**Hand-over after the visit: electric CNC press brake for a sheet metal shop**

The customer folds enclosures and brackets and wants a compact electric servo press brake. Several of our other accounts ask for the same, so plan on 60 machines a year. It has to sell against small imported brakes: works cost at most 55,000 euro.

**Work**
- Sheet 1 to 2 mm, mild and stainless (up to 700 MPa), bends up to 1,150 mm long.
- Some panels are 1,500 mm wide and take short bends up to 180 mm in from the rear edge.
- Folded boxes are lifted out between the tools: 120 mm clear.
- 700 bends an hour, one shift.
- Angle within 1° from end to end of a bend.
- The backstop sets itself for each bend in depth, height and position along the bed. Depth 12 to 450 mm behind the bend line.

**Tools**
- Their shop standard stays: punch tang 20 wide x 40 high, centred and grooved; die tang 13 x 20.
- Punches are changed many times a day, without spanners. A released punch must not drop.

**Safety**
- EN 12622. Operators hold small parts by hand close to the bend line and work with a pedal.

**Site**
- Bay 2.4 m wide and 2.1 m deep, for the machine with its doors shut. Pendant and pedal may stand outside it.
- The hall door is 2.7 m high, and the machine comes in upright.
- Their crane lifts 5 t.
- Outlet 400 V three-phase with neutral, 32 A.
- Heated hall, grinding dust in the air.

## Design

**How hard, and how often**

The worst job is 2 mm stainless over 1,150 mm. With a V eight times the thickness, 16 mm, the force is 1.42 × 700 × 2² × 1,150 / 16 = 286 kN. Hard batches and blunt tools eat into any margin, so I rate the machine at 400 kN and make the tools 1,300 long. At 700 bends an hour a cycle lasts 5.1 s. Force is needed for only part of it, so peak and continuous force can be sized apart.

**A frame that lets wide panels past**

A closed frame is stiffer, but a 1,500 panel won't pass between its uprights unless they stand further apart, which lengthens the bed's span and adds weight. I choose an open throat: two side plates 1,300 apart, cut back 220 behind the bend line.

Each plate carries 200 kN at 842 mm from the middle of its 1,245 deep throat section. In 38.1 mm plate that gives 17 MPa of bending and 4 MPa of tension, before the rise at the 70 mm corner radii. Even three times that at the radii, 63 MPa, stays below the fatigue limit of a flame-cut edge, 92 MPa (EN 1993-1-9, category 125), so strength is no issue; opening is. The throat column alone opens about 0.07 mm, worth half a degree in a 16 mm V. Plates of 50.8 would help, but add 2 × 319 kg to a machine of 4,500 kg, and the crane stops at 5 t. So I let the frame open and measure round it. A scale frame stands on each end of the table, goes round the throat and carries the scale that reads the ram. Sprung PTFE steadies hold it sideways and let it slide on the side plate.

The bed is 50.8 thick and 819 high. Taken as a beam between the side plates, it sags about 0.05 mm at 400 kN, half of it in shear. A crowning table would correct that, but the cost limit speaks against it, so I rely on the deep bed.

**Two screws, and motors that fit under the door**

Hydraulic cylinders are ruled out by the order for an electric machine. One central screw can't hold the ram level under an off-centre part. I use two ball screws, 80 x 16, at 500 either side of the middle. Each pushes 200 kN against a dynamic rating of 409 kN: (409/200)³ gives 8.6 million turns, and a bend loads about half a turn.

Motors in line on top would be simple. But the screws end at 2,424, and a 420 long motor there reaches at least 2,844, too high for the door. Direct drive would also need about 570 N m per screw, a costly torque motor. I put ordinary 6.5 kW servos behind the screws, with toothed belts 32:128. Each motor then gives 200,000 × 0.016 / (2π × 0.86 × 4) = 148 N m, against a peak of 186. Together the drives give 165 kN continuously and 500 kN briefly. The price is speed: 250 mm/s needs 3,750 rpm, the motor's limit.

Each drive housing is bolted to the crown plate with eight M20. At class 8.8, with 120 kN of preload each and friction of 0.15, they hold 144 kN, less than the 200 kN thrust. So a 32 x 18 x 280 key takes it. The housing bears on it with three pads, about 1,140 mm², at 175 MPa, which ductile iron GJS-600 stands: it yields at about 370.

**A ram that may tilt**

Two independent screws never agree exactly, and four carriages bolted stiffly to the ram would fight them. Each carriage carries a bronze plate with a pivot, and the upper two join the ram through flexure blocks with leaves 4 thick and 120 long. If the screws differ by 1 mm, the ram shifts 0.45 mm at the upper carriages and the leaves see 3Etδ/L² = 77 MPa. The drives stop at that difference. Spherical seats under the screws tilt too, and disc springs hold the ram up to them.

The stroke is 150: 142 above the die when open, and 8 below its top when the punch seats in the empty V.

**Punches in and out by hand**

Clamping screws need a spanner, so a small power pack swells a flat hose in the upper holder. At 50 bar it pushes each of 32 pins, with heads of 21.75, with about 1.8 kN into the tangs' grooves. When pressure goes, springs draw the pins back, and each punch hangs on a sprung latch until its button is pressed. Dies change less often, so a screwed jaw holds them.

Hands near the bend line rule out a fixed front fence. Laser heads on the ram watch just under the punch. The control holds the approach to 100 mm/s, though the drives could do 250, and the last few millimetres close below 10 mm/s. Side and rear doors have coded switches.

**The backstop and the cabinet**

The stops travel on rails inside the side plates. Depth and height each have two screws, turned by one motor through two belts: a second motor per axis would cost more and need synchronising. Two fingers run separately along an aluminium beam. They flip up if a flange strikes them.

A cabinet behind the machine would block the way to the gauge, and add 311 mm to a depth of 1,858, over the bay's 2,100. It goes on the right side plate, where it stays inside the width of the side guards. A filter fan is meant to keep the dust out.

**Making sixty a year**

The frame is mostly flame-cut S355, welded, stress-relieved, and then milled so that the seats of rails, housings and keys come out of one set-up on the crown plate. The seats of rails and housings are only 2 deep, with corners a cutter can leave. The 120 drive housings a year justify a pattern: they are sand cast with 1.5° of draft, then bored from the flange. Holders, punches and dies are milled and ground 42CrMo4. Gauge saddles and lifts are milled aluminium, which keeps the moving mass down. Hood, doors and cabinet are 1.9 mm sheet, laser cut and folded, so they need no tools of their own.

I buy motors, ball screws, rails, bearings, belts, scales, laser heads, control, switchgear, pendant swivels, power-pack parts and a grease pump that feeds the ram screws and their bearings.

**Order of assembly**

Frame first, then table, ram rails and guide blocks. Both drives are built aside and bolted on their keys. The ram is lifted to the shoes and screwed to its guides; then come motors and belts. The gauge goes in from behind. Holders, tools, scales and laser follow, then power pack and cabinet, and last the covers, doors and pendant.

**Check against the brief**

- Force for 2 mm stainless over 1,150: met, 286 kN needed, 400 rated; tools 1,300.
- Wide panels: met, throat 220 against 180; the laser heads stand 1,621 apart.
- Opening: met, 142 against 120.
- 700 bends an hour: to be tested. From fully open the approach takes 142 / 100 = 1.4 s of the 5.1, against 0.6 at 250 mm/s. The continuous rating allows 286 kN for (165/286)² × 5.1 = 1.7 s a cycle, less what acceleration takes. Slow closing, the bend itself and the return come on top; if the trial overruns 5.1 s, the ram must open less between bends.
- Angle within 1°: to be tested. Bed and ram together may cost about 0.6° at full force, and there is no crowning; if trial bends differ by more than 1°, the table needs it.
- Backstop: travel met, 8 to 508 in depth against 12 to 450, 100 in height, 960 along the bed for each finger while the other stands at its own end.
- Tangs: met, 20 x 40 for punches and 13 x 20 for dies. Punches without spanners, held when released: met by design; the latches are to be tested.
- EN 12622: not met while a broken belt can leave a ram screw unbraked, and to be tested, above all the stopping distance. From 250 mm/s I estimate 34 mm on the brakes alone, more than lasers that watch just under the punch can cover. The approach at 100 mm/s leaves at most 34 × 100 / 250 = 14 mm; a stopping test has to show whether the lasers cover that, or the approach must be slower still.
- Bay: met, 2,140 x 1,858 over posts and handles, against 2,400 x 2,100. Door: met, 2,440 against 2,700; brakes on top of the ram screws will raise the hood, and 260 are left for them. Crane: met, 4,500 kg against 5,000; slings and the new brakes must stay within the difference.
- Outlet: met, 21 A against 32.
- Dust: filters and wipers are fitted; to be tested in service.
- Works cost: not costed, so the limit of 55,000 euro isn't shown to hold; the parts list has to be priced before release. Standard servos with belts, shared gauge motors, no crowning and folded covers serve it.

Weak spot still open: over the die the fingers pass 0.5 above its top, so 1 mm sheet meets only half its thickness there. That concerns depths of 12 to 14. Either a gauging trial shows that the sheet stops reliably, or the die must be narrower than 24, so that the fingers can drop behind it.

Weak spot I don't accept: the brakes sit on the motors, so a broken belt leaves one screw unbraked; from rest I estimate 8 mm of tilt and some 600 MPa in the leaves, above the operator's hands, and more on the move, when screw and pulley run on. Before release each ram screw needs a spring-applied brake of its own, checked for a belt that breaks at full speed, 100 mm/s down or 250 up. Its torque, the bracket that holds it above the pulley, its wiring and the higher hood have still to be worked out; the model that follows doesn't have it.

design.py (build123d, millimetres) builds the pieces and their assembly, and ends with product, the parts list, where each made piece names the folder of its shop programs. Its other words: bodies: what moves as one, the first standing still; joins: how the copies of a body hold; joints: a tree, each at 0 in the pose drawn; stops: copies that meet at the end of a range; couples: gears, screws, belts and cables; followers: pushed along until they touch; springs: their two ends; order: each copy with the way it comes from, and how far; show: about six seconds of the product at work; beside: lies by the product; bends: pressed aside as the other moves; yearly: how many are made in a year; spec: the ratings, loads, sizes and flows of such a product; drives: what moves each axis; tools: tool points with their payload; harnesses: wires and cables with their ends, holds and runs, cut to length; fills: oil, gas, sand, potting or vacuum in a vessel, not drawn; tolerances: datums, sizes and fits that matter, by piece. Part 1 of 19:

FILE: design.py
"""Electric servo CNC press brake, 400 kN x 1300 mm. x runs along the bed, y to the rear from the bend line, z up from the floor."""
import math
from collections import namedtuple
from functools import cache

from build123d import *


UP, DOWN, FRONT, REAR, LEFT, RIGHT = (0, 0, 1), (0, 0, -1), (0, -1, 0), (0, 1, 0), (-1, 0, 0), (1, 0, 0)
BOTH, SIDES = (-1, 1), ("left", "right")
LABEL_T, SKIN, SHEET, STRIP, FLAT, PLATE = 0.91, 1.9, 3.04, 4.76, 6.35, 9.53  # stock thicknesses
SPIGOT_PLAY, MILLED_CORNER = 0.05, 10

# ---------------------------------------------------------------- frame
BED_L, BED_T, BED_H = 1400, 50.8, 819
RELIEF_L, RELIEF_H, RELIEF_RAMP = 1035, 32, 25
SIDE_X, SIDE_T, SIDE_D, SIDE_H, SIDE_CORNER = 650, 38.1, 1465, 2320, 45  # SIDE_X: the inner face
SIDE_OUT = SIDE_X + SIDE_T
LIFT_HOLE, LIFT_HOLE_Y, LIFT_HOLE_Z = 70, (520, 1380), 2230
HOIST_THREAD, HOIST_DEPTH, HOIST_Y = 24, 45, 300  # M24 for swivel lifting rings, ahead of the centre of mass; the rear slings go to the rear holes
THROAT, THROAT_Z0, THROAT_Z1, THROAT_R, JAW_Y = 220, 810, 1340, 70, 48
CROWN_Y, CROWN_T, CROWN_Z0, CROWN_Z1 = 120, 38.1, 1400, 2295
CROWN_SEAT, SEAT_ROOM, SEAT_CORNER = 2, 4, 10  # CROWN_Y is the floor of the milled seats
CROWN_BACK = CROWN_Y - CROWN_SEAT + CROWN_T
BOX_D, BOX_Z0, BOX_H = 272, 1420, 380
SHELF_D, SHELF_T, SHELF_RIB_X, SHELF_RIB_D, SHELF_RIB_H = 382, 19.05, 340, 300, 100
TIE, TIE_Z = 101.6, (240, 1910)
FOOT_W, FOOT_L, FOOT_H, FOOT_Z, FOOT_Y, FOOT_SCREW_X = 63.5, 150, 50.8, 10, (125, 1390), 40

# ---------------------------------------------------------------- table and tools
TOOL_L = 1300
TABLE_W, TABLE_H = 124, 46
TABLE_Z = BED_H + TABLE_H
TABLE_DOWEL, HOLDER_DOWEL, DOWEL_GRIP, TABLE_DOWEL_X = (12, 60), (10, 30), 0.02, 510  # diameter and length
LOWER_W, LOWER_H, LOWER_FOOT_W, LOWER_FOOT_H, LOWER_LEDGE, JAW_SCREW_Z, JAW_PITCH = 56, 95, 76, 12, 28, 42, 200
JAW_HEEL, DOWEL_SLOT = (0.5, 4), (14, 10.04, 12)
BAR_L, BAR_W, BAR_H, BAR_PITCH, BAR_Y, BAR_HEEL = 272, 31, 25, 322, 48, 0.5
DIE_W, DIE_H, VEE, VEE_ANGLE = 28, 100, 16, 86
DIE_TANG_W, DIE_TANG_H = 13, 20  # die tang 13 x 20
TANG_RELIEF_W, TANG_RELIEF_DEPTH = 3.5, 1  # lets the grinding wheel run out at a tool's shoulder
DIE_Z = TABLE_Z + LOWER_H
DIES = (515, 200, 100, 85, 400)
DIE_GRIP = (25, 1.5)  # finger recess in the front of each die: diameter and depth
PUNCH_W, PUNCH_H, PUNCH_BLADE = 26, 128, 12
PUNCH_TANG_W, PUNCH_TANG_H, GROOVE_Z, GROOVE_DEPTH = 20, 40, 20, 2.5  # centred punch tang 20 x 40
PUNCH_Z = DIE_Z + DIE_H + 2
PUNCHES = (100, 40, 305, 200, 40, 515, 100)
SAFETY_GROOVE, SAFETY_GROOVE_Z = (26, 7), 32  # released punches hang in it on their latches
CLICK_Y, CLICK_Z, CLICK_D, CLICK_HEAD = -12, 74, 25, 5  # the button that frees a punch
CLICK_STEM, CLICK_STOP_D, CLICK_FLOOR_Y, CLICK_TRAVEL = 8, 10, 0, 3
LATCH_W, LATCH_T, LATCH_Y, LATCH_FOOT, LATCH_ROOT, LATCH_CHANNEL, LATCH_WINDOW = 9, 3.5, 3, 5, 3.3, 12, (17, 7)
HOOK_Z, HOOK_T, HOOK_OUT = PUNCH_H + SAFETY_GROOVE_Z - SAFETY_GROOVE[1] / 2 + 1, 3.2, 2.2  # HOOK_Z: its underside
CLICK_SPRING_D, CLICK_SPRING_WIRE, CLICK_SPRING_L, CLICK_SPRING_FREE = 12, 0.8, CLICK_FLOOR_Y - CLICK_Y - CLICK_HEAD, 14
UPPER_W, UPPER_H, UPPER_SPLIT, UPPER_BAND, UPPER_BEVEL = 88, 76, -20, 54, 3
TANG_SLOT_Y, TANG_SLOT_H = (-PUNCH_TANG_W / 2 - 0.1, PUNCH_TANG_W / 2), PUNCH_TANG_H + 1
UPPER_Z = PUNCH_Z + PUNCH_H
PIN_D, PIN_PLAY, PIN_HEAD_D, PIN_HEAD_T, PIN_PITCH, PINS, CLAMP_STROKE = 10, 0.25, 22, 5, 40, 32, 3  # each pin is a piston of its own
PIN_Y, PIN_STEP_H, PIN_OVERRUN, PIN_ROOT = -28, 36, 0.5, 0.6  # a pin that meets no tang goes on by PIN_OVERRUN, and its head seats
HOSE_FLOOR_Y, HOSE_CHANNEL, HOSE_W, HOSE_PLUG_L = -37.5, 23, 22, 14
COVER_RELIEF = 0.2  # beside the hose, so that the cover bears only round its screws
HOSE_T, INLET_T, OIL_WAY = PIN_Y - HOSE_FLOOR_Y, 12.7, 4
NIPPLE_TAIL, NIPPLE_COLLAR, NIPPLE_NUT_H, UNION_THREAD = 6.5, (17, 4), 6, 11
SPRING_D, SPRING_WIRE, SPRING_L, SPRING_FREE = 14.5, 1.4, 8, 18  # SPRING_L: as fitted; one on each pin flattens the hose and pushes the oil back up to the tank
HOLDER_SCREW_PITCH = 160
APRON_Y, APRON_Z0, APRON_KNEE, APRON_Z1, APRON_TUCK, APRON_WRAP = -78, 507, 623, 818, 20, 15

# ---------------------------------------------------------------- ram
RAM_L, RAM_T = 1400, 50.8
RAM_Z = UPPER_Z + UPPER_H
RAM_STROKE = (-10, 140)  # the working stroke; at its lower end the punch seats in the empty die
RAM_TRIPS, RAM_BUFFERS = (-12, 141), (-15, 146)  # where the limit sensors switch and the buffers begin
RAM_RANGE = (RAM_STROKE[0], RAM_BUFFERS[1])
RAM_MID = sum(RAM_BUFFERS) / 2
SHOULDER_Z, RAM_TOP, RAM_NECK, RAM_ROOT = 1635, 2080, 680, 35
LOW_GUIDE, GUIDE_SCREW_PITCH = (557, 1522), (27, 51)
HIGH_GUIDE = (280, 1975)
FLEXURE_W, FLEXURE_Z, FLEXURE_FOOT, FLEXURE_RELIEF, FLEXURE_SCREWS = 110, (-120, 80), 60, 3, (60, 30)  # FLEXURE_Z: its ends, from the carriage's middle
LEAF_T, LEAF_L, LEAF_GAP = 4, 120, 16
GUIDE_W, GUIDE_H, GUIDE_SEAT_Y, RAM_RAIL_L = 76, 130, 24, 330
GUIDE_PLATE_H, GUIDE_PLATE_T, GUIDE_ACCESS = 80, 16, 14  # a bronze plate on each carriage, on which the block turns when the ram tilts
PIVOT_D, PIVOT_L, PIVOT_PLAY, PIVOT_HEAD, PIVOT_RECESS = 30, 8, 0.06, (42, 7), 44  # PIVOT_PLAY: across the journal and under the head
PIVOT_THREAD, PIVOT_THREAD_L, PIVOT_RELIEF, SPANNER_CIRCLE, SPANNER_HOLE = 12, 18, (9.4, 3), 28, (6, 5)  # pairs: diameter and length
BUFFER_D, BUFFER_H, BUFFER_Y, STOP_W, STOP_H = 30, 20, 46, 57.15, 50.8
STOP_LAND, STOP_CHANNEL = 12, 42  # steel lands beside each buffer end the travel while a nut still has one lead of its screw in hand
VANE_Y, VANE_Z, VANE_W, VANE_H, VANE_FOOT = 112, 1900, 40, 30, 50
SENSOR_D, SENSOR_L, SENSOR_THREAD, SENSOR_GAP, SENSOR_NUT, SENSOR_SLOT, SENSOR_PLATE = 18, 80, 60, 3, (24, 4), (28, 18.4), (60, 240)  # sensor M18 x 1

# ---------------------------------------------------------------- ram drives
DRIVE_X, HOUSING_Z, HOUSING_H, HOUSING_W, HOUSING_FLANGE, BARREL_D = 500, 2360, 480, 290, 32, 210
NECK_D, BARREL_STEP, DRAFT, CAST_FILLET, SPOT_FACE = 180, (-115, -85), 1.5, 5, 2
HOUSING_RIB_Z, HOUSING_RIB_T, BOSS_D, BOSS_H, BREATHER_Z, FLANGE_TOP = (-390, -270), 16, 30, 6, -145, -60
BREATHER_BORE, BREATHER_STUB, BREATHER_H, BREATHER_HEXAGON = 14, 10, 20, (24, 7)  # it passes the air that the sleeve pumps; BREATHER_HEXAGON: across flats and height
HOUSING_RELIEF_X, HOUSING_RELIEF_DEPTH, EYE_BOLT_PITCH = (38, 95), 14, 156
HOUSING_SCREW_X, HOUSING_SCREW_Z = 125, (-440, -340, -200, -110)
KEY_L, KEY_W, KEY_T, KEY_Z, KEYWAY_DEPTH = 280, 32, 18, -270, 9.3  # parallel key DIN 6885 A
SCREW_SHOULDER, COLLAR_D, COLLAR_H = -122, 100, 15  # heights in a drive count from the top of its housing
THRUST_D, THRUST_H, THRUST_SHOULDER = 130, 42, 100  # spherical roller thrust bearing 29412
SEAL_D, SEAL_H, SEAL_Z, LEAD_IN = 140, 12, SCREW_SHOULDER + 1, 1.5
FEED_WAY, FEED_Z, FEED_CHANNEL = (-24, 70), -100, (7, 9)  # grease rises to a channel under the cap (width, depth), and falls through both bearings
DRAIN_WAY, DRAIN_Z, DRAIN_REACH = (28, 71), -48, 52  # it overflows above the thrust bearing, and runs down inside the housing to the bush
LUBE_THREAD, LUBE_CORE, LUBE_TAP, LUBE_STUB = (8, 1), 7, 11, 8  # lubricant ports M8 x 1; LUBE_STUB: the length of a fitting's thread
NUT_FEED, NUT_FEED_SEAL, SEAL_RECESS = (410, 1840), (5, 1.5), (8, 1.15)  # x and z at which a nut's line passes the crown plate; O-ring 5 x 1.5 under the nut's flange, and its recess
NOZZLE_L, NOZZLE_REACH, ELBOW_H, ELBOW_L = 20, 40, 14, 20
TAPER_D, TAPER_H, TAPER_Z = 110, 23.75, -30  # taper roller bearing 30212
CAP_D, CAP_FLANGE, CAP_H, CAP_CIRCLE = 160, 12, 26, 135
BUSH_D, BUSH_H, WIPER_H, OIL_GROOVES, OIL_GROOVE_W, OIL_GROOVE_DEPTH = 185, 90, 10, (28, 58), 4, 1
SLEEVE_D, SLEEVE_H, SLEEVE_CIRCLE, SLEEVE_PORT_Z = 170, 370, 147, 25
SEAT_D, SEAT_H, SEAT_SPHERE, SEAT_SPIGOT, GREASE_BORE = 46, 24, 100, 20, 10
SEAT_ROOT, SEAT_RECESS, SEAT_RECESS_DEPTH = 1, 23, 1.5  # the radius at a hardened spigot's root, and the recess that clears it
SEAT_NOTCH, SEAT_Z = 76, SHOULDER_Z - 20  # a seat lies in a notch of the ram's shoulder
SHOE_L, SHOE_H, SHOE_CHEEK, CHEEK_PLAY, PULL_SCREW_X, PULL_HOLE, PULL_WASHER_D = 240, 35, 31, 0.4, 103, 17.5, 34
SHOE_Z = SEAT_Z + SEAT_H + SHOE_H
DISC_D, DISC_BORE, DISC_T, DISC_H = 31.5, 16.3, 1.75, 2.1  # disc spring DIN 2093 A 31.5 as fitted, 2.45 free
MOTOR_TEETH, SCREW_TEETH, RAM_BELT_TEETH, RAM_BELT_W, RAM_BELT_Z = 32, 128, 170, 85, 2360.5
PULLEY_W, PULLEY_WEB, PULLEY_RIM_R, PULLEY_HUB_R, PULLEY_HUB_Z, LOCKING_D, LOCKING_H = 93, 16, 148, 75, (28, 64), 80, 24
HTD_GROOVE = (2.65, 6, 0.8)  # HTD 8M: root radius, flank angle, tip radius
JOURNAL_D, JOURNAL_SHOULDER, OUTBOARD_D, OUTBOARD_H = 60, (68, 2.5), 95, 18  # ball bearing 6012 on the motor pulley's hub
BRIDGE_L, BRIDGE_W, BRIDGE_T, BRIDGE_SCREWS, BRIDGE_LEG = 198, 116, 19.05, (172, 76), (25.4, 101.6, 98)
MOTOR_PLATE_W, MOTOR_PLATE_D, MOTOR_PLATE_T, MOTOR_PLATE_R, MOTOR_SLOTS, MOTOR_SLOT_L = 260, 210, 15.88, 10, (224, 120), 28
TENSION_Y, TENSION_BAR = 210, 19.05

# ---------------------------------------------------------------- scales and laser guard
SCALE_L, SCALE_W, SCALE_T, SCALE_HOLES, SCALE_Y, SCALE_HEAD_Z = 358, 28.2, 18, 335, 100, 1480
SCALE_HEAD_Y = SCALE_Y - SCALE_W / 2 - 9
STEADIES, STEADY_D, STEADY_BORE, STEADY_HOLE, STEADY_L = ((130, 1640), (275, 1400)), 24, 10.2, 15, 30  # y and z of the scale frame's sliding steadies
STEADY_PAD = BED_L / 2 - SIDE_OUT
STEADY_WASHER = STEADY_L - STEADY_PAD - FLAT - SPRING_L
LASER_Z, LASER_ARM, LASER_GUIDE_T, LASER_GUIDE_Z = 1332, 133, 25, (-72, 273)
LASER_POST_W, LASER_POST_D, LASER_POST_H, LASER_POST_Z = 57, 50.8, 633, -192
LASER_RANGE = (LASER_GUIDE_Z[1] - LASER_POST_Z - LASER_POST_H, LASER_GUIDE_Z[0] - LASER_POST_Z)
TEE_NECK, TEE_NECK_L, TEE_HEAD = 20, 5, 32
HANGER_L, HANGER_W, HANGER_H = 104, 84, 71
LASER_HEAD_L, LASER_HEAD_W, LASER_HEAD_H, LASER_HEAD_X = 178, 124, 71, 13

# ---------------------------------------------------------------- back gauge
X_RANGE, R_RANGE = (-200, 300), (-20, 80)
BEAM, BEAM_L, BEAM_Y, BEAM_Z = 76.2, 1260, 450, 1005  # BEAM_Z: its top
X_BASE_T, X_BASE_SEAT, X_BASE_L, X_BASE_Z, X_RAIL_Z, X_RAIL_L, X_SCREW_Z = 15, 3, 740, (535, 735), 690, 700, 595
CROSS_L, CROSS_T, CROSS_Y, CROSS_Z, CROSS_H, CROSS_EAR_H = 1172, 15, BEAM_Y + 24, 540, 185, 280
SADDLE_L, SADDLE_T, SADDLE_Z, LUG_L, X_BLOCK_PITCH = 200, 72, (560, 720), 40, 110
SADDLE_Y = CROSS_Y + CROSS_T + SADDLE_L / 2
R_RAIL_X, R_SCREW_X, LIFT_Z, LIFT_T, R_BLOCK_PITCH = 500, 420, 650, 74, 90
X_RING, R_RING = (34, 20), (28, 15)  # buffer rings: diameter, length
GAUGE_TEETH, GAUGE_BELT_W, PULLEY_HUB, PULLEY_RIM, PULLEY_FACE, SHAFT_FLAT = 30, 15, 8, 1.5, 17, 1
PULLEY_SEAT, BELT_STEP, PULLEY_GAP = 55, 18.5, 1.2  # from a screw's shoulder to the nearer pulley; from belt to belt; from a motor's plate to its pulley
BELT_SEAT = PULLEY_HUB + PULLEY_RIM + PULLEY_FACE / 2
MOTOR_SEAT = PULLEY_SEAT + 2 * BELT_SEAT + BELT_STEP + PULLEY_GAP + FLAT
SPARE_TEETH, IDLER_RUN, IDLER_SLOT, IDLER_H, SPACER_D, SPACER_BORE = 2, 100, 25, 31, 25.4, 8.5  # an idler in a slot, IDLER_RUN from the motor, takes up a belt's spare teeth
X_BAR_Z, X_BAR_FLOOR, X_BAR_RETURN, X_BAR_NOTCH, X_GUARD_D, X_GUARD_TOP, GUARD_LAP = (-45, 78), -62, 62, 25, 60.5, 82.5, 25
X_BAR_END, X_BAR_SHIM = SIDE_X - SKIN, (36, 110)
R_BRACKET_W, R_BRACKET_FRONT, R_GUARD_L, R_GUARD_D, R_GUARD_Z, R_GUARD_FLANGE = 250, -64, 912, 104, (-62, -3), 760
Z_PLATE_W, Z_PLATE_L, Z_GUARD_Z, Z_GUARD_D, Z_GUARD_SLOT, GUARD_GAP = 80, 232, (-6, 51), 62, 1136, 1
Z_RAIL_L, Z_PULLEY_X, Z_PULLEY_Y, Z_LIMIT, FINGER_X = 1140, 590, 76, 520, 250
FINGER_BASE_W, FINGER_BASE_T, FORK_W, FORK_L, FORK_PLAY, FINGER_REST = 80, 16, 50, 40, 0.1, (-145, -130)  # FINGER_REST: the rib on which the finger lies
BELT_LEG_T, CLAMP_T, CLAMP_H, CLAMP_TEETH, CLAMP_GROOVE, BELT_SQUEEZE = 11.5, 8, 35, 10, 3.175, 0.2
FINGER_W, FINGER_T, FINGER_REACH, FINGER_TAIL, FINGER_STEP = 30, 25, 152, 36, (25, 8)
FINGER_PIVOT, FINGER_PIN, FINGER_PLAY, FINGER_FLIP, FINGER_Z = -90, (10, FORK_W), 0.03, 45, DIE_Z + DIE_H + 0.5  # FINGER_Z: its underside, which just passes over the die
Z_RANGE = (FINGER_X - Z_LIMIT, FINGER_X + Z_LIMIT - FINGER_BASE_W)

# ---------------------------------------------------------------- hood
HOOD_Z0, HOOD_Z1, HOOD_KNEE = 1598, 2440, 1790
LOBE_X, LOBE_W, LOBE_FRONT, LOBE_REAR, LOBE_INNER, LOBE_CHAMFER, LOBE_FLANGE = 255, 475, -183, 205, -50, 25, 30
MIDDLE_Y, MIDDLE_Z = -125, 1856
NAME_PLATE, NAME_PLATE_Z = (380, 114), 2150
HOOD_EYE = (60, -65)  # M10 for an eye bolt in the top of each lobe, in line with the hood's centre of mass
BELT_COVER_L, BELT_COVER_Y, BELT_COVER_Z = 1280, 460, 2414
BELT_COVER_CROWN = (1210, 2434)  # length and height of its raised middle

# ---------------------------------------------------------------- doors
DOOR_X, DOOR_FRONT, DOOR_REAR, DOOR_Z, DOOR_H = 1062, -270, 560, 302, 1300
DOOR_NOSE, DOOR_CHAMFER, DOOR_RETURN, DOOR_RAIL = 122, 32, 55, 38.1
HINGE_D, HINGE_L, HINGE_PIN, HINGE_INSET = 16, 100, 9, 200
WINDOW_Y, WINDOW_Z, WINDOW_W, WINDOW_H, WINDOW_CUT, WINDOW_RIM, WINDOW_LAP = 190, 950, 435, 830, (225, 205), 45, 25
PANE_T, GLAZING_TAPE_W = 4.76, 15
DOOR_SLOTS = ((20, 105, 100), (20, 65, 58), (20, 30, 22))  # from the window's lower rear corner: forward, up, run
HANDLE_X, HANDLE_Z, HANDLE_PITCH, HANDLE_OUT, HANDLE_D = 967, 1060, 125, 42, 16
POST_SHELF, POST_FLANGE, POST_RETURN, POST_TAB, CATCH_Y = 216, 45, 22, 70, 400
CATCH_L, CATCH_D, CATCH_H, STRIKE_D, STRIKE_H = 60, 25, 32, 13, 22
REAR_DOOR_W, REAR_DOOR_H, REAR_DOOR_T, REAR_DOOR_Z = 1292, 1550, 30, 1075
REAR_POST_H, REAR_POST_OUT = 1300, 7  # its face stands REAR_POST_OUT behind the side plate
POST_SCREW_Y, POST_SCREW_PITCH = 30, 550
VENT_D, VENT_PITCH, VENT_COUNT, VENT_Z = 24, (84, 67), (11, 8), 1185

# ---------------------------------------------------------------- power pack and release button
PACK_Y, PACK_Z, PACK_AXIS = 1190, 1340, -77
PACK_FRONT, PACK_REAR, PACK_H, PACK_SHELF, PACK_WALL = -100, 240, 574, 138, 95
TANK_W, TANK_Y, TANK_H = 122, (-55, 175), 175
MANIFOLD_W, MANIFOLD_D, MANIFOLD_Z, PUMP_FLANGE_HOLES = 128, 110, (220, 320), 95
COUPLING_Z, ADAPTOR_L = 86, 30
PACK_BOX_W, PACK_BOX_Y, PACK_BOX_Z = 122, (150, 232), (315, 540)
BUTTON_BOX, BUTTON_BOX_X, BUTTON_BOX_Z = (72, 76, 52), -455, 1312

# ---------------------------------------------------------------- cabinet
CABINET_W, CABINET_H, CABINET_D, CABINET_Y, CABINET_Z, CABINET_DOOR_T, CABINET_LIP = 760, 1300, 290, 1030, 1150, 20, 22
PANEL_W, PANEL_H, PANEL_SPACER, PANEL_STUD = 690, 1220, 10, 15
DIN_RAIL_L, DIN_RAIL_Y, DUCT_Y = 550, (55, -175, -395), (175, -60, -295)
DUCT_W, DUCT_H, DUCT_UPRIGHT, SHORT_LID_L, FORK_PITCH = 50, 60, 300, 450, 100
RESISTOR, RESISTOR_FOOT, RESISTOR_EAR, RESISTOR_X, RESISTOR_PITCH = (320, 80, 200), 2, 18, 925, 424  # length, width and height of a cage; they shed their heat on the roof
RESISTOR_TUBE, RESISTOR_TUBE_Z = 60, (55, 145)
STUD_FLANGE, STUD_L, RING_TERMINAL_T, LOCK_WASHER_T = 1.5, 16, 1.2, 0.7
BOARD_W, BOARD_H, BOARD_T, BOARD_HOLES, BOARD_LIFT, RELAY_PITCH = 120, 80, 1.6, (108, 68), 6, 22
BOARD_TERMINALS = {  # the nets of each block, and the edge and the relay at which it stands
    "J1": ("24VB 0V", 1, 0), "J2": ("OPEN BRAKES", 1, 3), "J3": ("BRAKE1 0V", -1, 0), "J4": ("BRAKE2 0V", -1, 1), "J5": ("BRAKE3 0V", -1, 2), "J6": ("RELEASE 0V", -1, 3),
    "J7": ("24V 0V", 1, 2), "J8": ("24VB 0V", 1, 1)}
DEVICE_SIZES = {  # width, height, depth; on a rail also the height of the nose and the depth of the shoulders
    "Ram servo drive": (170, 330, 230), "X servo drive": (70, 168, 180), "Gauge servo drive": (40, 168, 170),
    "Main breaker": (53.4, 85, 68, 45, 44), "Branch breaker": (53.4, 85, 68, 45, 44), "Control breaker": (17.8, 85, 68, 45, 44),
    "Contactor": (45, 85, 97, 51, 68), "Power supply": (85, 125, 128, 110, 115),
    "Safety controller": (90, 100, 115, 80, 95), "Input output module": (110, 100, 75, 70, 55), "Board holder": (BOARD_W + 4, BOARD_H + 4, 10, BOARD_H + 4, 10), "Terminal row": (120, 48, 42, 33, 32),
    "Pump terminals": (30, 48, 46, 33, 32), "Mains terminals": (86, 58, 56, 38, 42), "Earth bar": (110, 45, 26, 16, 22), "End clamp": (9.5, 50, 28, 20, 22)}
DEVICE_POLES = {  # count and pitch of the clamping screws on each side
    "Main breaker": (3, 17.8), "Branch breaker": (3, 17.8), "Control breaker": (1, 17.8), "Contactor": (5, 8.6), "Power supply": (6, 7.5), "Safety controller": (16, 5),
    "Input output module": (18, 5), "Terminal row": (20, 5.5), "Pump terminals": (4, 5.5), "Mains terminals": (8, 10.2), "Earth bar": (12, 8), "End clamp": (1, 9.5)}
BLOCKS = {  # the terminal blocks of one cable: row, its number, blocks before them, and the net that runs through each
    "T1": ("Terminal row", 1, 3, "24V 0V PE STOP1 STOP2 TEST1 TEST2"), "T2": ("Terminal row", 2, 4, "24V 0V UP DOWN1 DOWN2 PANIC STOP3 STOP4 TEST1 TEST2 RESET NEXT"),
    "T3": ("Terminal row", 3, 1, "24V 0V RELEASE PRESSURE BUTTON"), "T4": ("Terminal row", 3, 7, "24V LUBE 0V LEVEL"), "T5": ("Terminal row", 3, 12, "24V DOOR1 0V DOOR2"),
    "T6": ("Terminal row", 3, 18, "24V 0V"), "TP": ("Pump terminals", 1, 0, "U V W PE"), "TM": ("Mains terminals", 1, 2, "L1 L2 L3 N PE")}

# ---------------------------------------------------------------- pendant
SHOULDER = (770, 750)
ARM_Z, ARM_1, ARM_1_ANGLE, ARM_2, ARM_2_ANGLE = 2340, 1050, -45, 395, -100
TUBE_W, TUBE_H = 50.8, 76.2
SWIVEL_D, SWIVEL_H, SOCKET_W, SOCKET_FLOOR, SOCKET_L = 100, 68, 72, 55, 125
ARM_SEAM, CORNER_LID, CORNER_LID_W, LID_SCREW_Z, ELBOW_LID_D = 1, 34, 42, -22, 50  # lids through which the cables are led round the bends
SHOULDER_RANGE, ELBOW_RANGE, CONSOLE_RANGE = (-40, 110), (-35, 145), (-150, 150)
CONSOLE_Z, CONSOLE_ANGLE, CONSOLE_NECK, CONSOLE_SOCKET = 1620, -20, 42, 110
CONSOLE_W, CONSOLE_H, CONSOLE_TOP, CONSOLE_BOTTOM, CONSOLE_TILT = 440, 450, 160, 85, 15
CONSOLE_CHIN = -CONSOLE_TOP / 2 - CONSOLE_H * math.tan(math.radians(CONSOLE_TILT))
GLASS, SCREEN, GLASS_Y, BUTTON_Y, CONTROL_CUT = (385, 312), (304, 228), -208, -412, (350, 280)
GRIP_D, GRIP_Y, GRIP_Z = 25.4, -222, -512
DEVICE_HOLE = 22.3  # 22 mm panel devices

# ---------------------------------------------------------------- pedal stand
STAND, STAND_W, STAND_D, STAND_FRONT_H, STAND_SLOPE, STAND_R = (1222, -1130), 295, 300, 150, 5, 35
STAND_POST, STAND_POST_Y, STAND_POST_L, STAND_LEAN = 57.15, 198, 685, 5.5
STAND_HEAD = (185, 95, 50)
PEDAL_W, PEDAL_L, PEDAL_PITCH, PEDAL_PIVOT, PEDAL_SWING, PEDAL_BASE_T = 85, 160, 110, (180, 52), 8, 7.5

# ---------------------------------------------------------------- catalogue sizes
Thread = namedtuple("Thread", "pitch clear sink head key nut nut_h")
METRIC = {4: Thread(0.7, 4.5, 8, 7, 3, 7, 3.2), 5: Thread(0.8, 5.5, 10, 8.5, 4, 8, 4.7), 6: Thread(1, 6.6, 11, 10, 5, 10, 5.2), 8: Thread(1.25, 9, 15, 13, 6, 13, 6.8),
          10: Thread(1.5, 11, 18, 16, 8, 16, 8.4), 12: Thread(1.75, 13.5, 20, 18, 10, 18, 10.8), 20: Thread(2.5, 22, 33, 30, 17, 30, 18)}
BUTTON_HEAD = {4: (7.6, 2.2, 2.5), 5: (9.5, 2.75, 3), 6: (10.5, 3.3, 4), 8: (14, 4.4, 5)}
FLANGE_HEAD = {8: (13, 8.1, 18, 1.2), 12: (16, 11.5, 26.6, 1.8)}  # DIN 6921: across flats, height, and the flange's diameter and rim
Shoulder = namedtuple("Shoulder", "d length thread thread_l head head_h key")
STEADY_SCREW, PULL_SCREW = Shoulder(10, STEADY_L, 8, 13, 16, 7, 5), Shoulder(16, 50, 12, 18, 24, 10, 8)  # ISO 7379
CLINCH_D, CLINCH_H, CLINCH_HOLE, CLINCH_SHANK = 7.9, 2, 5.4, 0.9  # self-clinching nut M4
G_QUARTER, G_HALF = (13.16, 1.337), (20.96, 1.814)  # pipe threads G1/4 and G1/2: diameter and pitch
Rail = namedtuple("Rail", "w h waist pitch hole head sink top gap block_w block_l steel_l along across thread deep")
RAIL_20 = Rail(20, 17.5, 14.6, 60, 6, 9.5, 8.5, 30, 4.6, 44, 77.5, 50.5, 36, 32, 5, 6)
RAIL_25 = Rail(23, 22, 16.6, 60, 7, 11, 9, 40, 5.5, 48, 84, 58, 35, 35, 6, 8)
RAIL_35 = Rail(34, 29, 25, 80, 9, 14, 12, 55, 7.5, 70, 125.4, 80, 50, 50, 8, 12)
Servo = namedtuple("Servo", "square circle hole spigot spigot_h flange shaft shaft_l key length encoder")
RAM_SERVO = Servo(180, 200, 13.5, 114.3, 3.2, 18, 42, 113, 12, 420, 90)
X_SERVO = Servo(80, 90, 6.6, 70, 3, 8, 19, 35, 6, 112, 76)
R_SERVO = Servo(60, 70, 5.5, 50, 3, 7.5, 14, 30, 5, 136, 56)
Z_SERVO = R_SERVO._replace(length=88)
Z_GEARBOX, GEARBOX_D, GEARBOX_PLATE = Z_SERVO._replace(spigot_h=7, flange=6, shaft=16, shaft_l=37, length=78), 59, 18.5  # planetary gearbox 60 with a square flange
BallScrew = namedtuple("BallScrew", "d lead thread journal journal_l end end_l tail nut_d nut_l flange_d flange_t flats circle hole angles sunk", defaults=[0])
SIX = (0, 45, 135, 180, 225, 315)
RAM_SCREW = BallScrew(80, 16, 406, 60, 134, 50, 52, 0, 125, 205, 165, 32, 165, 145, 9, range(0, 360, 60), 8.6)
OIL_HOLE_ANGLE = -22.5
X_SCREW = BallScrew(20, 10, 594.5, 15, 47, 12, 55, 15, 36, 51, 58, 10, 44, 47, 6.6, SIX)
R_SCREW = BallScrew(16, 5, 184, 12, 44, 10, 58, 10, 28, 50, 48, 10, 40, 38, 5.5, SIX)
Support = namedtuple("Support", "bore w h axis length across along ears top ring")
BK15, BF15 = Support(15, 70, 48, 28, 27, 54, 15, 38, 40, 37), Support(15, 70, 48, 28, 20, 54, 0, 38, 40, 9)
BK12, BF12 = Support(12, 60, 43, 25, 25, 46, 13, 35, 35, 34), Support(10, 60, 43, 25, 20, 46, 0, 35, 35, 8)
Circlip = namedtuple("Circlip", "groove slot t back lug lug_w gap hole")
CIRCLIPS = {10: Circlip(9.6, 1.1, 1, 1.8, 3.3, 3, 2.4, 1.5), 15: Circlip(14.3, 1.1, 1, 2.2, 3.6, 3.4, 3.3, 1.7)}  # DIN 471, by shaft
Tooth = namedtuple("Tooth", "pitch back land height root tip groove depth")
HTD_5M, HTD_8M = Tooth(5, 1.17, 0.57, 1.9, 3, 1.4, 3.2, 2.16), Tooth(8, 1.55, 0.69, 3.2, 5, 2, 5.4, 3.4)


# ================================================================ where the copies stand
AT = {}  # piece: the places of its copies, left side first
FASTENERS = {}  # piece: standard, thread, length


def on(x, y, z, axis=UP, along=None):
    """A place whose z points along axis, and whose x points along 'along'."""
    return Location(Plane((x, y, z), x_dir=along, z_dir=axis))


def within(frames, places):
    return [frame * place for frame in frames for place in places]


def row(pitch, count):
    return [(k - (count - 1) / 2) * pitch for k in range(count)]


def grid(across, along, z, axis=UP):
    return [on(x, y, z, axis) for x in row(across, 2 if across else 1) for y in row(along, 2 if along else 1)]


def circle(d, angles, z, axis=UP):
    return [Rot(0, 0, a) * on(d / 2, 0, z, axis) for a in angles]


def screws(name, standard, d, length, places):
    FASTENERS[name], AT[name] = (standard, d, length), places


def rail_holes(rail, length):
    return [Pos(x, 0, rail.h - rail.sink) for x in row(rail.pitch, int((length - 18) // rail.pitch) + 1)]


def servo_holes(servo):
    return circle(servo.circle, (45, 135, 225, 315), -servo.flange, DOWN)


def nut_holes(screw):
    return circle(screw.circle, screw.angles, screw.sunk - screw.flange_t, DOWN)


def nut_port(screw):
    return Rot(0, 0, OIL_HOLE_ANGLE) * on(screw.flange_d / 2 - 0.8, 0, -screw.flange_t / 2, RIGHT, DOWN)


def carriage_port(rail):
    """The grease port: in the end of a ram carriage, in the side of a gauge carriage's end cap."""
    return on(rail.block_l / 2, 0, 42, RIGHT, REAR) if rail is RAIL_35 else on((rail.block_l + rail.steel_l) / 4, rail.block_w / 2 - 0.7, rail.top - 11, REAR, LEFT)


def support_holes(s):
    return [on(x, s.ears - s.axis, z, REAR) for x in row(s.across, 2) for z in row(s.along, 2 if s.along else 1)]


def blocks_middle(name, count, first):
    """Where some neighbouring terminal blocks lie along their row."""
    poles, pitch = DEVICE_POLES[name]
    return (first + (count - poles) / 2) * pitch


def pitch_radius(tooth, teeth):
    return teeth * tooth.pitch / (2 * math.pi)


def belt_span(tooth, small, large, teeth):
    """Centre distance, and the slant of the runs in radians."""
    r1, r2, centres = pitch_radius(tooth, small), pitch_radius(tooth, large), teeth * tooth.pitch / 2
    for _ in range(30):
        slant = math.asin((r2 - r1) / centres)
        centres = (teeth * tooth.pitch - r1 * (math.pi - 2 * slant) - r2 * (math.pi + 2 * slant)) / (2 * math.cos(slant))
    return centres, slant


def belt_runs(tooth, wheels):
    """wheels: (x, y, teeth), clockwise. For each: its middle, its pitch radius, the angle in radians at which the belt leaves it, and the length of that run."""
    runs = []
    for (x, y, teeth), (u, v, onward) in zip(wheels, wheels[1:] + wheels[:1]):
        radius, centres = pitch_radius(tooth, teeth), math.dist((x, y), (u, v))
        slant = math.asin((pitch_radius(tooth, onward) - radius) / centres)
        runs.append((Vector(x, y), radius, math.atan2(v - y, u - x) + math.pi / 2 + slant, centres * math.cos(slant)))
    return runs


def gauge_wheels(centres):
    """Screw pulley, motor pulley and idler; the idler stands on the ellipse that the belt's spare length allows."""
    major = (centres + SPARE_TEETH * HTD_5M.pitch) / 2
    aside = math.sqrt((major ** 2 - centres ** 2 / 4) * (1 - ((centres / 2 - IDLER_RUN) / major) ** 2))
    return [(0, 0, GAUGE_TEETH), (centres, 0, GAUGE_TEETH), (centres - IDLER_RUN, -aside, GAUGE_TEETH)]


def idler_place(belt, centres, axis):
    """The foot of a belt's idler, with its grooves in step with the teeth."""
    middle, radius, _, run = belt_runs(HTD_5M, gauge_wheels(centres))[-1]
    wheel = belt * Pos(middle) * Rot(0, 0, 90 + math.degrees((HTD_5M.pitch / 2 - run) / radius))
    return on(*wheel.position, axis, wheel.x_axis.direction) * Pos(0, 0, -PULLEY_GAP - BELT_SEAT)


# Frame
AT["Bed"] = [Pos(0, 0, 0)]
AT["Left side plate"], AT["Right side plate"] = [Pos(-SIDE_X, 0, 0)], [Pos(SIDE_X, 0, 0)]
AT["Crown plate"] = [Pos(0, CROWN_Y, CROWN_Z0)]
AT["Box beam"] = [Pos(0, CROWN_BACK, BOX_Z0)]
AT["Motor shelf"] = [Pos(0, CROWN_BACK, CROWN_Z1 - SHELF_T)]
AT["Shelf rib"] = within(AT["Motor shelf"], [Pos(s * SHELF_RIB_X, 0, 0) for s in BOTH])
AT["Rear tie"] = [Pos(0, SIDE_D - TIE, z) for z in TIE_Z]
AT["Foot"] = [on(s * SIDE_OUT, y, FOOT_Z, UP, (s, 0, 0)) for y in FOOT_Y for s in BOTH]
screws("Front levelling screw", "ISO4017", 20, 90, within(AT["Foot"][:2], [Pos(FOOT_SCREW_X, 0, 90 - FOOT_Z)]))
screws("Rear levelling screw", "ISO4017", 20, 140, within(AT["Foot"][2:], [Pos(FOOT_SCREW_X, 0, 140 - FOOT_Z)]))
AT["Levelling nut"] = within(AT["Foot"], [Pos(FOOT_SCREW_X, 0, FOOT_H)])
AT["Earth lug"] = [on(-SIDE_X - SIDE_T / 2, SIDE_D, 125, REAR, LEFT)]
screws("Earth lug screw", "ISO4762", 8, 16, within(AT["Earth lug"], grid(0, 26, SHEET)))
AT["Type plate"] = [on(-590, -BED_T / 2, 460, FRONT, RIGHT)]
AT["Conformity plate"] = [on(-590, -BED_T / 2, 393, FRONT, RIGHT)]
AT["Rating plate"] = [on(-SIDE_OUT, 1255, 515, LEFT, FRONT)]

# Table, lower holder, dies, apron
AT["Table"] = [Pos(0, 0, BED_H)]
screws("Table screw", "ISO4762", 12, 55, [Pos(x, 0, TABLE_Z - 13) for x in row(170, 8)])
AT["Table dowel"] = [Pos(s * TABLE_DOWEL_X, 0, BED_H - 20) for s in BOTH]
AT["Holder dowel"] = [Pos(0, 0, TABLE_Z - 20)]
AT["Lower holder"] = [Pos(0, 0, TABLE_Z)]
AT["Die jaw"] = [Pos(0, -DIE_TANG_W / 2, TABLE_Z + LOWER_LEDGE)]
screws("Die jaw screw", "ISO4762", 10, 30, [on(x, 11 - LOWER_W / 2, TABLE_Z + JAW_SCREW_Z, FRONT) for x in row(JAW_PITCH, 6)])
AT["Clamp bar"] = [on(x, s * BAR_Y, TABLE_Z, UP, (-s, 0, 0)) for s in BOTH for x in row(BAR_PITCH, 4)]
screws("Clamp bar screw", "ISO4762", 8, 30, within(AT["Clamp bar"], grid(180, 0, BAR_H - 9)))
for kind, lengths, z in (("Die", DIES, DIE_Z), ("Punch", PUNCHES, PUNCH_Z)):
    for k, length in enumerate(lengths):
        AT.setdefault(f"{kind} {length}", []).append(Pos(sum(lengths[:k]) + (length - TOOL_L) / 2, 0, z))
CLICKS = sorted((place for length in set(PUNCHES) for place in AT[f"Punch {length}"]), key=lambda place: place.position.X)
AT["Punch latch"] = CLICKS
AT["Punch button"] = within(CLICKS, [on(0, CLICK_Y, CLICK_Z, REAR, RIGHT)])
AT["Button spring"] = within(AT["Punch button"], [Pos(0, 0, CLICK_HEAD)])
screws("Latch screw", "ISO7380", 4, 10, within(CLICKS, [on(0, LATCH_Y + LATCH_T, CLICK_Z, REAR)]))
AT["Apron"] = [Pos(0, 0, APRON_Z0)]
AT["Apron end"] = [Pos(s * (BED_L + SKIN) / 2, 0, APRON_Z0) for s in BOTH]
screws("Apron screw", "ISO7380", 6, 12, [on(s * (BED_L / 2 + SKIN), -5, z, (s, 0, 0)) for s in BOTH for z in (552, 690)])

# Ram and guides
GUIDES = [(s * x, z) for s in BOTH for x, z in (LOW_GUIDE, HIGH_GUIDE)]
GUIDE_T = CROWN_Y - RAIL_35.top - GUIDE_SEAT_Y
AT["Ram"] = [Pos(0, 0, RAM_Z)]
AT["Ram rail"] = [on(x, CROWN_Y, z + RAM_MID, FRONT, UP) for x, z in GUIDES]
AT["Ram carriage"] = [on(x, CROWN_Y, z, FRONT, UP) for x, z in GUIDES]
GUIDE_SEATS = within(AT["Ram carriage"], [Pos(0, 0, RAIL_35.top)])
AT["Guide plate"], AT["Guide block"], AT["Flexure block"] = GUIDE_SEATS, GUIDE_SEATS[::2], GUIDE_SEATS[1::2]
AT["Guide pivot"] = within(GUIDE_SEATS, [on(0, 0, GUIDE_PLATE_T, DOWN)])
screws("Ram rail screw", "ISO4762", 8, 30, within(AT["Ram rail"], rail_holes(RAIL_35, RAM_RAIL_L)))
screws("Guide block screw", "ISO4762", 8, 16, within(GUIDE_SEATS, grid(RAIL_35.along, RAIL_35.across, 6)))
RAM_SCREWS = [(x + dx, z + dz) for x, z in GUIDES[::2] for dx in row(GUIDE_SCREW_PITCH[0], 2) for dz in row(GUIDE_SCREW_PITCH[1], 3)]
RAM_SCREWS += [(x + dx, z + FLEXURE_Z[0] + FLEXURE_FOOT / 2 + dz) for x, z in GUIDES[1::2] for dx in row(FLEXURE_SCREWS[0], 2) for dz in row(FLEXURE_SCREWS[1], 2)]
screws("Ram screw", "ISO4762", 8, 55, [on(x, RAM_T / 2 - 41, z, FRONT) for x, z in RAM_SCREWS])
AT["Ram stop"] = [on(s * HIGH_GUIDE[0], BUFFER_Y, HIGH_GUIDE[1] + end + face + way * BUFFER_H, (0, 0, -way), REAR) for s in BOTH for way, end, face in zip(BOTH, RAM_BUFFERS, FLEXURE_Z)]
AT["Ram buffer"] = AT["Ram stop"]
screws("Ram stop screw", "ISO4762", 10, 80, within(AT["Ram stop"], [on(CROWN_Y - BUFFER_Y - 63, y, -16, LEFT) for y in row(34, 2)]))
AT["Limit vane"] = [Pos(0, RAM_T / 2, VANE_Z)]
screws("Vane screw", "ISO4762", 6, 12, within(AT["Limit vane"], [on(x - (VANE_W + VANE_FOOT) / 2 - SHEET, SHEET, 0, REAR) for x in row(20, 2)]))
AT["Sensor plate"] = [on(0, CROWN_BACK, VANE_Z + sum(RAM_TRIPS) / 2, REAR, LEFT)]
screws("Sensor plate screw", "ISO4762", 6, 12, within(AT["Sensor plate"], grid(0, 80, SHEET)))
AT["Limit sensor"] = [on(0, VANE_Y + SENSOR_GAP, VANE_Z + end + way * VANE_H / 2, FRONT, RIGHT) for way, end in zip(BOTH, RAM_TRIPS)]  # the vane's edge trips them
AT["Sensor nut"] = [on(0, y, sensor.position.Z, way, RIGHT) for sensor in AT["Limit sensor"] for y, way in ((CROWN_BACK, FRONT), (CROWN_BACK + SHEET, REAR))]

# Upper holder
AT["Upper holder"] = [Pos(0, 0, UPPER_Z)]
AT["Holder cover"] = [Pos(0, UPPER_SPLIT, UPPER_Z)]
screws("Upper holder screw", "ISO4762", 10, 40, [on(x, 0, RAM_Z - 23, DOWN) for x in row(HOLDER_SCREW_PITCH, 8)])
screws("Holder cover screw", "ISO4762", 10, 60, [on(x, UPPER_SPLIT + 48, UPPER_Z + 52, REAR) for x in row(2 * PIN_PITCH, 16)])
AT["Clamp hose"] = [on(0, PIN_Y, UPPER_Z + GROOVE_Z, REAR, RIGHT)]
AT["Clamp pin"] = within(AT["Clamp hose"], [Pos(x, 0, 0) for x in row(PIN_PITCH, PINS)])
AT["Pin spring"] = within(AT["Clamp pin"], [Pos(0, 0, PIN_HEAD_T)])
AT["Holder inlet plate"], AT["Holder end plate"] = [Pos(-(TOOL_L + INLET_T) / 2, 0, UPPER_Z)], [Pos((TOOL_L + FLAT) / 2, 0, UPPER_Z)]
AT["Hose nipple"] = [on(-TOOL_L / 2, HOSE_FLOOR_Y + HOSE_T / 2, UPPER_Z + GROOVE_Z, LEFT)]
AT["Nipple nut"] = within(AT["Hose nipple"], [Pos(0, 0, INLET_T)])
AT["Hose union"] = within(AT["Nipple nut"], [Pos(0, 0, NIPPLE_NUT_H + 1)])
for name, s, t, length in (("Inlet plate screw", -1, INLET_T, 25), ("End plate screw", 1, FLAT, 16)):
    screws(name, "ISO7380", 5, length, [on(s * (TOOL_L / 2 + t), y, UPPER_Z + z, (s, 0, 0)) for y, z in ((26, 16), (26, 62), (-30, 44))])
AT["Button box"] = [on(BUTTON_BOX_X, -RAM_T / 2, BUTTON_BOX_Z, FRONT, RIGHT)]
AT["Release button"] = within(AT["Button box"], [Pos(0, 0, BUTTON_BOX[2])])
screws("Button box screw", "ISO4762", 4, 50, within(AT["Button box"], [Pos(s * 27, s * 29, 42) for s in BOTH]))

# Ram drives
RAM_CENTRES, RAM_SLANT = belt_span(HTD_8M, MOTOR_TEETH, SCREW_TEETH, RAM_BELT_TEETH)
DRIVES = AT["Drive housing"] = AT["Bearing cap"] = [Pos(s * DRIVE_X, 0, HOUSING_Z) for s in BOTH]
AT["Shear key"] = within(DRIVES, [on(0, CROWN_Y, KEY_Z, FRONT, RIGHT)])
screws("Housing screw", "ISO4762", 20, 70, within(DRIVES, [on(s * HOUSING_SCREW_X, CROWN_Y - HOUSING_FLANGE, z, FRONT) for s in BOTH for z in HOUSING_SCREW_Z]))
AT["Sleeve wiper"] = within(DRIVES, [Pos(0, 0, -HOUSING_H)])
AT["Guide bush"] = within(AT["Sleeve wiper"], [Pos(0, 0, WIPER_H)])
BREATHER_PORT = on(0, -BARREL_D / 2 - BOSS_H, BREATHER_Z, FRONT)
AT["Breather"] = within(DRIVES, [BREATHER_PORT])
EYE_BOLT_HOLES = [Pos(x, 60, 0) for x in row(EYE_BOLT_PITCH, 2)]
AT["Ram ball screw"] = within(DRIVES, [on(0, 0, SCREW_SHOULDER, DOWN, RIGHT)])
AT["Thrust collar"] = within(DRIVES, [Pos(0, 0, SCREW_SHOULDER)])
AT["Lower seal"] = within(DRIVES, [Pos(0, 0, SEAL_Z)])
AT["Thrust bearing shaft ring"] = AT["Thrust bearing housing ring"] = within(DRIVES, [Pos(0, 0, SCREW_SHOULDER + COLLAR_H)])
AT["Taper bearing inner ring"] = AT["Taper bearing outer ring"] = within(DRIVES, [Pos(0, 0, TAPER_Z)])
AT["Ram lock nut"] = within(DRIVES, [Pos(0, 0, TAPER_Z + TAPER_H)])
AT["Cap seal"] = within(DRIVES, [Pos(0, 0, CAP_H - 8)])
screws("Bearing cap screw", "ISO4762", 8, 25, within(DRIVES, circle(CAP_CIRCLE, range(45, 360, 90), CAP_FLANGE)))
AT["Thrust shoe"] = AT["Thrust sleeve"] = [Pos(s * DRIVE_X, 0, SHOE_Z) for s in BOTH]
AT["Ram ball nut"] = within(AT["Thrust sleeve"], [on(0, 0, SLEEVE_H, DOWN, RIGHT)])
AT["Spherical seat"] = [Pos(s * DRIVE_X, 0, SEAT_Z) for s in BOTH]
AT["Spherical pad"] = within(AT["Spherical seat"], [Pos(0, 0, SEAT_H)])
screws("Ram nut screw", "ISO4762", 8, 40, within(AT["Ram ball nut"], nut_holes(RAM_SCREW)))
screws("Shoe screw", "ISO4762", 12, 55, within(AT["Thrust shoe"], circle(SLEEVE_CIRCLE, (60, 120, 240, 300), -SHOE_H, DOWN)))
PULL_WASHER_T = SHOULDER_Z + PULL_SCREW.length - SHOE_Z - 2 * DISC_H
AT["Pull washer"] = within(AT["Thrust shoe"], grid(2 * PULL_SCREW_X, 0, 0))
AT["Disc spring"] = within(AT["Pull washer"], [on(0, 0, PULL_WASHER_T + DISC_H, way) for way in (DOWN, UP)])  # they hold the ram up to its seats, and let it tilt
AT["Pull screw"] = within(AT["Pull washer"], [Pos(0, 0, SHOULDER_Z - SHOE_Z)])  # tightened on the ram, so that its shoulder sets the springs
MOTOR_PHASE = math.degrees(RAM_SLANT) + 180 / MOTOR_TEETH  # grooves in step with the belt's teeth
SCREW_PHASE = math.degrees(RAM_SLANT + (RAM_CENTRES * math.cos(RAM_SLANT) - HTD_8M.pitch / 2) / pitch_radius(HTD_8M, SCREW_TEETH))
AT["Screw pulley"] = [Pos(s * DRIVE_X, 0, RAM_BELT_Z) * Rot(0, 0, SCREW_PHASE) for s in BOTH]
AT["Locking ring"] = within(AT["Screw pulley"], [Pos(0, 0, PULLEY_HUB_Z[1] - LOCKING_H)])

AT["Ram motor"] = AT["Motor plate"] = [Pos(s * DRIVE_X, RAM_CENTRES, CROWN_Z1) for s in BOTH]
AT["Ram motor shaft"] = within(AT["Ram motor"], [Rot(0, 0, MOTOR_PHASE)])
AT["Motor pulley"] = within(AT["Ram motor shaft"], [Pos(0, 0, RAM_BELT_Z - CROWN_Z1)])
AT["Outboard bearing inner ring"] = AT["Outboard bearing outer ring"] = within(AT["Motor pulley"], [Pos(0, 0, PULLEY_W / 2 + JOURNAL_SHOULDER[1])])
AT["Bridge leg"] = within(AT["Motor plate"], grid(BRIDGE_SCREWS[0], 0, MOTOR_PLATE_T))
AT["Bearing bridge"] = within(AT["Motor plate"], [Pos(0, 0, MOTOR_PLATE_T + BRIDGE_LEG[2])])
screws("Bridge screw", "ISO4762", 8, 120, within(AT["Bearing bridge"], grid(*BRIDGE_SCREWS, BRIDGE_T - 10)))
AT["Ram belt"] = [on(s * DRIVE_X, RAM_CENTRES, RAM_BELT_Z, UP, FRONT) for s in BOTH]
screws("Motor pulley set screw", "ISO4026", 8, 12, within(AT["Motor pulley"], [on(RAM_SERVO.shaft / 2 + 12, 0, 0, RIGHT)]))
screws("Ram motor screw", "ISO4762", 12, 35, within(AT["Ram motor"], servo_holes(RAM_SERVO)))
screws("Motor plate screw", "DIN6921", 12, 40, within(AT["Motor plate"], grid(*MOTOR_SLOTS, MOTOR_PLATE_T)))
AT["Tension block"] = [Pos(s * DRIVE_X, TENSION_Y, CROWN_Z1) for s in BOTH]
screws("Tension block screw", "ISO4762", 8, 35, within(AT["Tension block"], grid(50, 0, TENSION_BAR)))
screws("Tension screw", "ISO4017", 8, 40, within(AT["Motor plate"], [on(0, -MOTOR_PLATE_D / 2 - 40, 11, FRONT, RIGHT)]))
AT["Tension nut"] = within(AT["Tension block"], [on(0, TENSION_BAR / 2, 11, REAR, RIGHT)])

# Scales and laser guard
AT["Scale frame"] = [Pos(s * (BED_L + FLAT) / 2, 0, BED_H) for s in BOTH]
screws("Scale frame screw", "ISO4762", 8, 20, [on(s * (BED_L / 2 + FLAT), y, BED_H + TABLE_H / 2, (s, 0, 0)) for s in BOTH for y in (22, 48)])
AT["Steady pad"] = AT["Steady screw"] = [on(s * SIDE_OUT, y, z, (s, 0, 0)) for s in BOTH for y, z in STEADIES]
AT["Steady washer"] = within(AT["Steady pad"], [Pos(0, 0, STEADY_PAD + FLAT)])
AT["Steady spring"] = within(AT["Steady washer"], [Pos(0, 0, STEADY_WASHER)])
AT["Scale"] = [on(s * (BED_L / 2 + FLAT), SCALE_Y, SCALE_HEAD_Z + RAM_MID, (s, 0, 0), (0, 0, -s)) for s in BOTH]
AT["Scale head"] = [on(s * (RAM_L / 2 + FLAT), SCALE_HEAD_Y, SCALE_HEAD_Z, (s, 0, 0), (0, 0, -s)) for s in BOTH]
AT["Scale head plate"] = [Pos(s * (RAM_L + FLAT) / 2, 0, SCALE_HEAD_Z) for s in BOTH]
screws("Scale body screw", "ISO4762", 4, 20, within(AT["Scale"], grid(SCALE_HOLES, 0, SCALE_T - 4)))
screws("Scale head screw", "ISO4762", 4, 20, within(AT["Scale head"], grid(40, 0, SCALE_T - 4)))
screws("Head plate screw", "ISO4762", 6, 16, [on(s * (RAM_L / 2 + FLAT), 12, SCALE_HEAD_Z + z, (s, 0, 0)) for s in BOTH for z in row(36, 2)])
AT["Laser arm"] = [on(s * RAM_L / 2, 0, LASER_Z, UP, (s, 0, 0)) for s in BOTH]
AT["Laser guide"] = within(AT["Laser arm"], [Pos(LASER_ARM + LASER_GUIDE_T, 0, 0)])
screws("Laser arm screw", "ISO4762", 8, 160, within(AT["Laser arm"], [on(146, 0, z, RIGHT) for z in row(46, 2)]))
AT["Laser knob"] = within(AT["Laser guide"], [on(12, 0, 70, LEFT)])
AT["Laser post"] = within(AT["Laser guide"], [Pos(0, 0, LASER_POST_Z)])
AT["Laser post cap"] = within(AT["Laser post"], [Pos(0, 0, LASER_POST_H)])
AT["Laser hanger"] = within(AT["Laser post"], [Pos(LASER_POST_W / 2, 0, 0)])
AT["Laser head"] = AT["Laser window"] = AT["Laser casing"] = within(AT["Laser hanger"], [Pos(LASER_HEAD_X, 0, -HANGER_H)])
AT["Laser handle"] = within(AT["Laser post"], [on(LASER_POST_W, 0, 312, RIGHT, UP)])
screws("Laser handle screw", "ISO4762", 6, 45, within(AT["Laser handle"], grid(HANDLE_PITCH, 0, -35, DOWN)))
screws("Laser post screw", "ISO7380", 5, 16, within(AT["Laser post"], [on(46, y, z, way) for z, way in ((-SHEET, DOWN), (LASER_POST_H + SHEET, UP)) for y in row(30, 2)]))
screws("Laser head screw", "ISO7380", 5, 10, within(AT["Laser hanger"], grid(80, HANGER_W + 24, SHEET - HANGER_H)))

# Back gauge: X
X_FACE, X_MID = SIDE_X + X_BASE_SEAT - X_BASE_T, SADDLE_Y + sum(X_RANGE) / 2
X_SCREW_X = X_FACE - BK15.axis
X_NUT_SEAT = X_RING[1] - 2 + X_SCREW.flange_t + X_RANGE[1]
X_SHOULDER = SADDLE_Y + LUG_L / 2 + X_NUT_SEAT
AT["Left gauge base"], AT["Right gauge base"] = ([Pos(s * X_FACE, X_MID, X_RAIL_Z)] for s in BOTH)
screws("Gauge base screw", "ISO4762", 8, 20, [on(s * (X_FACE + 8.5), X_MID + y, z, (-s, 0, 0)) for s in BOTH for y in row(260, 3) for z in (X_BASE_Z[0] + 14, X_BASE_Z[1] - 14)])
AT["X rail"] = [on(s * X_FACE, X_MID, X_RAIL_Z, (-s, 0, 0), REAR) for s in BOTH]
AT["X carriage"] = [on(s * X_FACE, SADDLE_Y + y, X_RAIL_Z, (-s, 0, 0), (0, -s, 0)) for s in BOTH for y in row(X_BLOCK_PITCH, 2)]
screws("X rail screw", "ISO4762", 6, 20, within(AT["X rail"], rail_holes(RAIL_25, X_RAIL_L)))
AT["Saddle"] = [on(s * X_FACE, SADDLE_Y, X_SCREW_Z, UP, (-s, 0, 0)) for s in BOTH]
screws("Saddle screw", "ISO4762", 6, 30, within(AT["X carriage"], grid(RAIL_25.along, RAIL_25.across, RAIL_25.top + 23)))
AT["Cross plate"] = [Pos(0, CROSS_Y, CROSS_Z)]
screws("Cross plate screw", "ISO4762", 8, 30, [on(s * (X_FACE - SADDLE_T + 10), CROSS_Y, z, FRONT) for s in BOTH for z in (580, 635, X_RAIL_Z)])
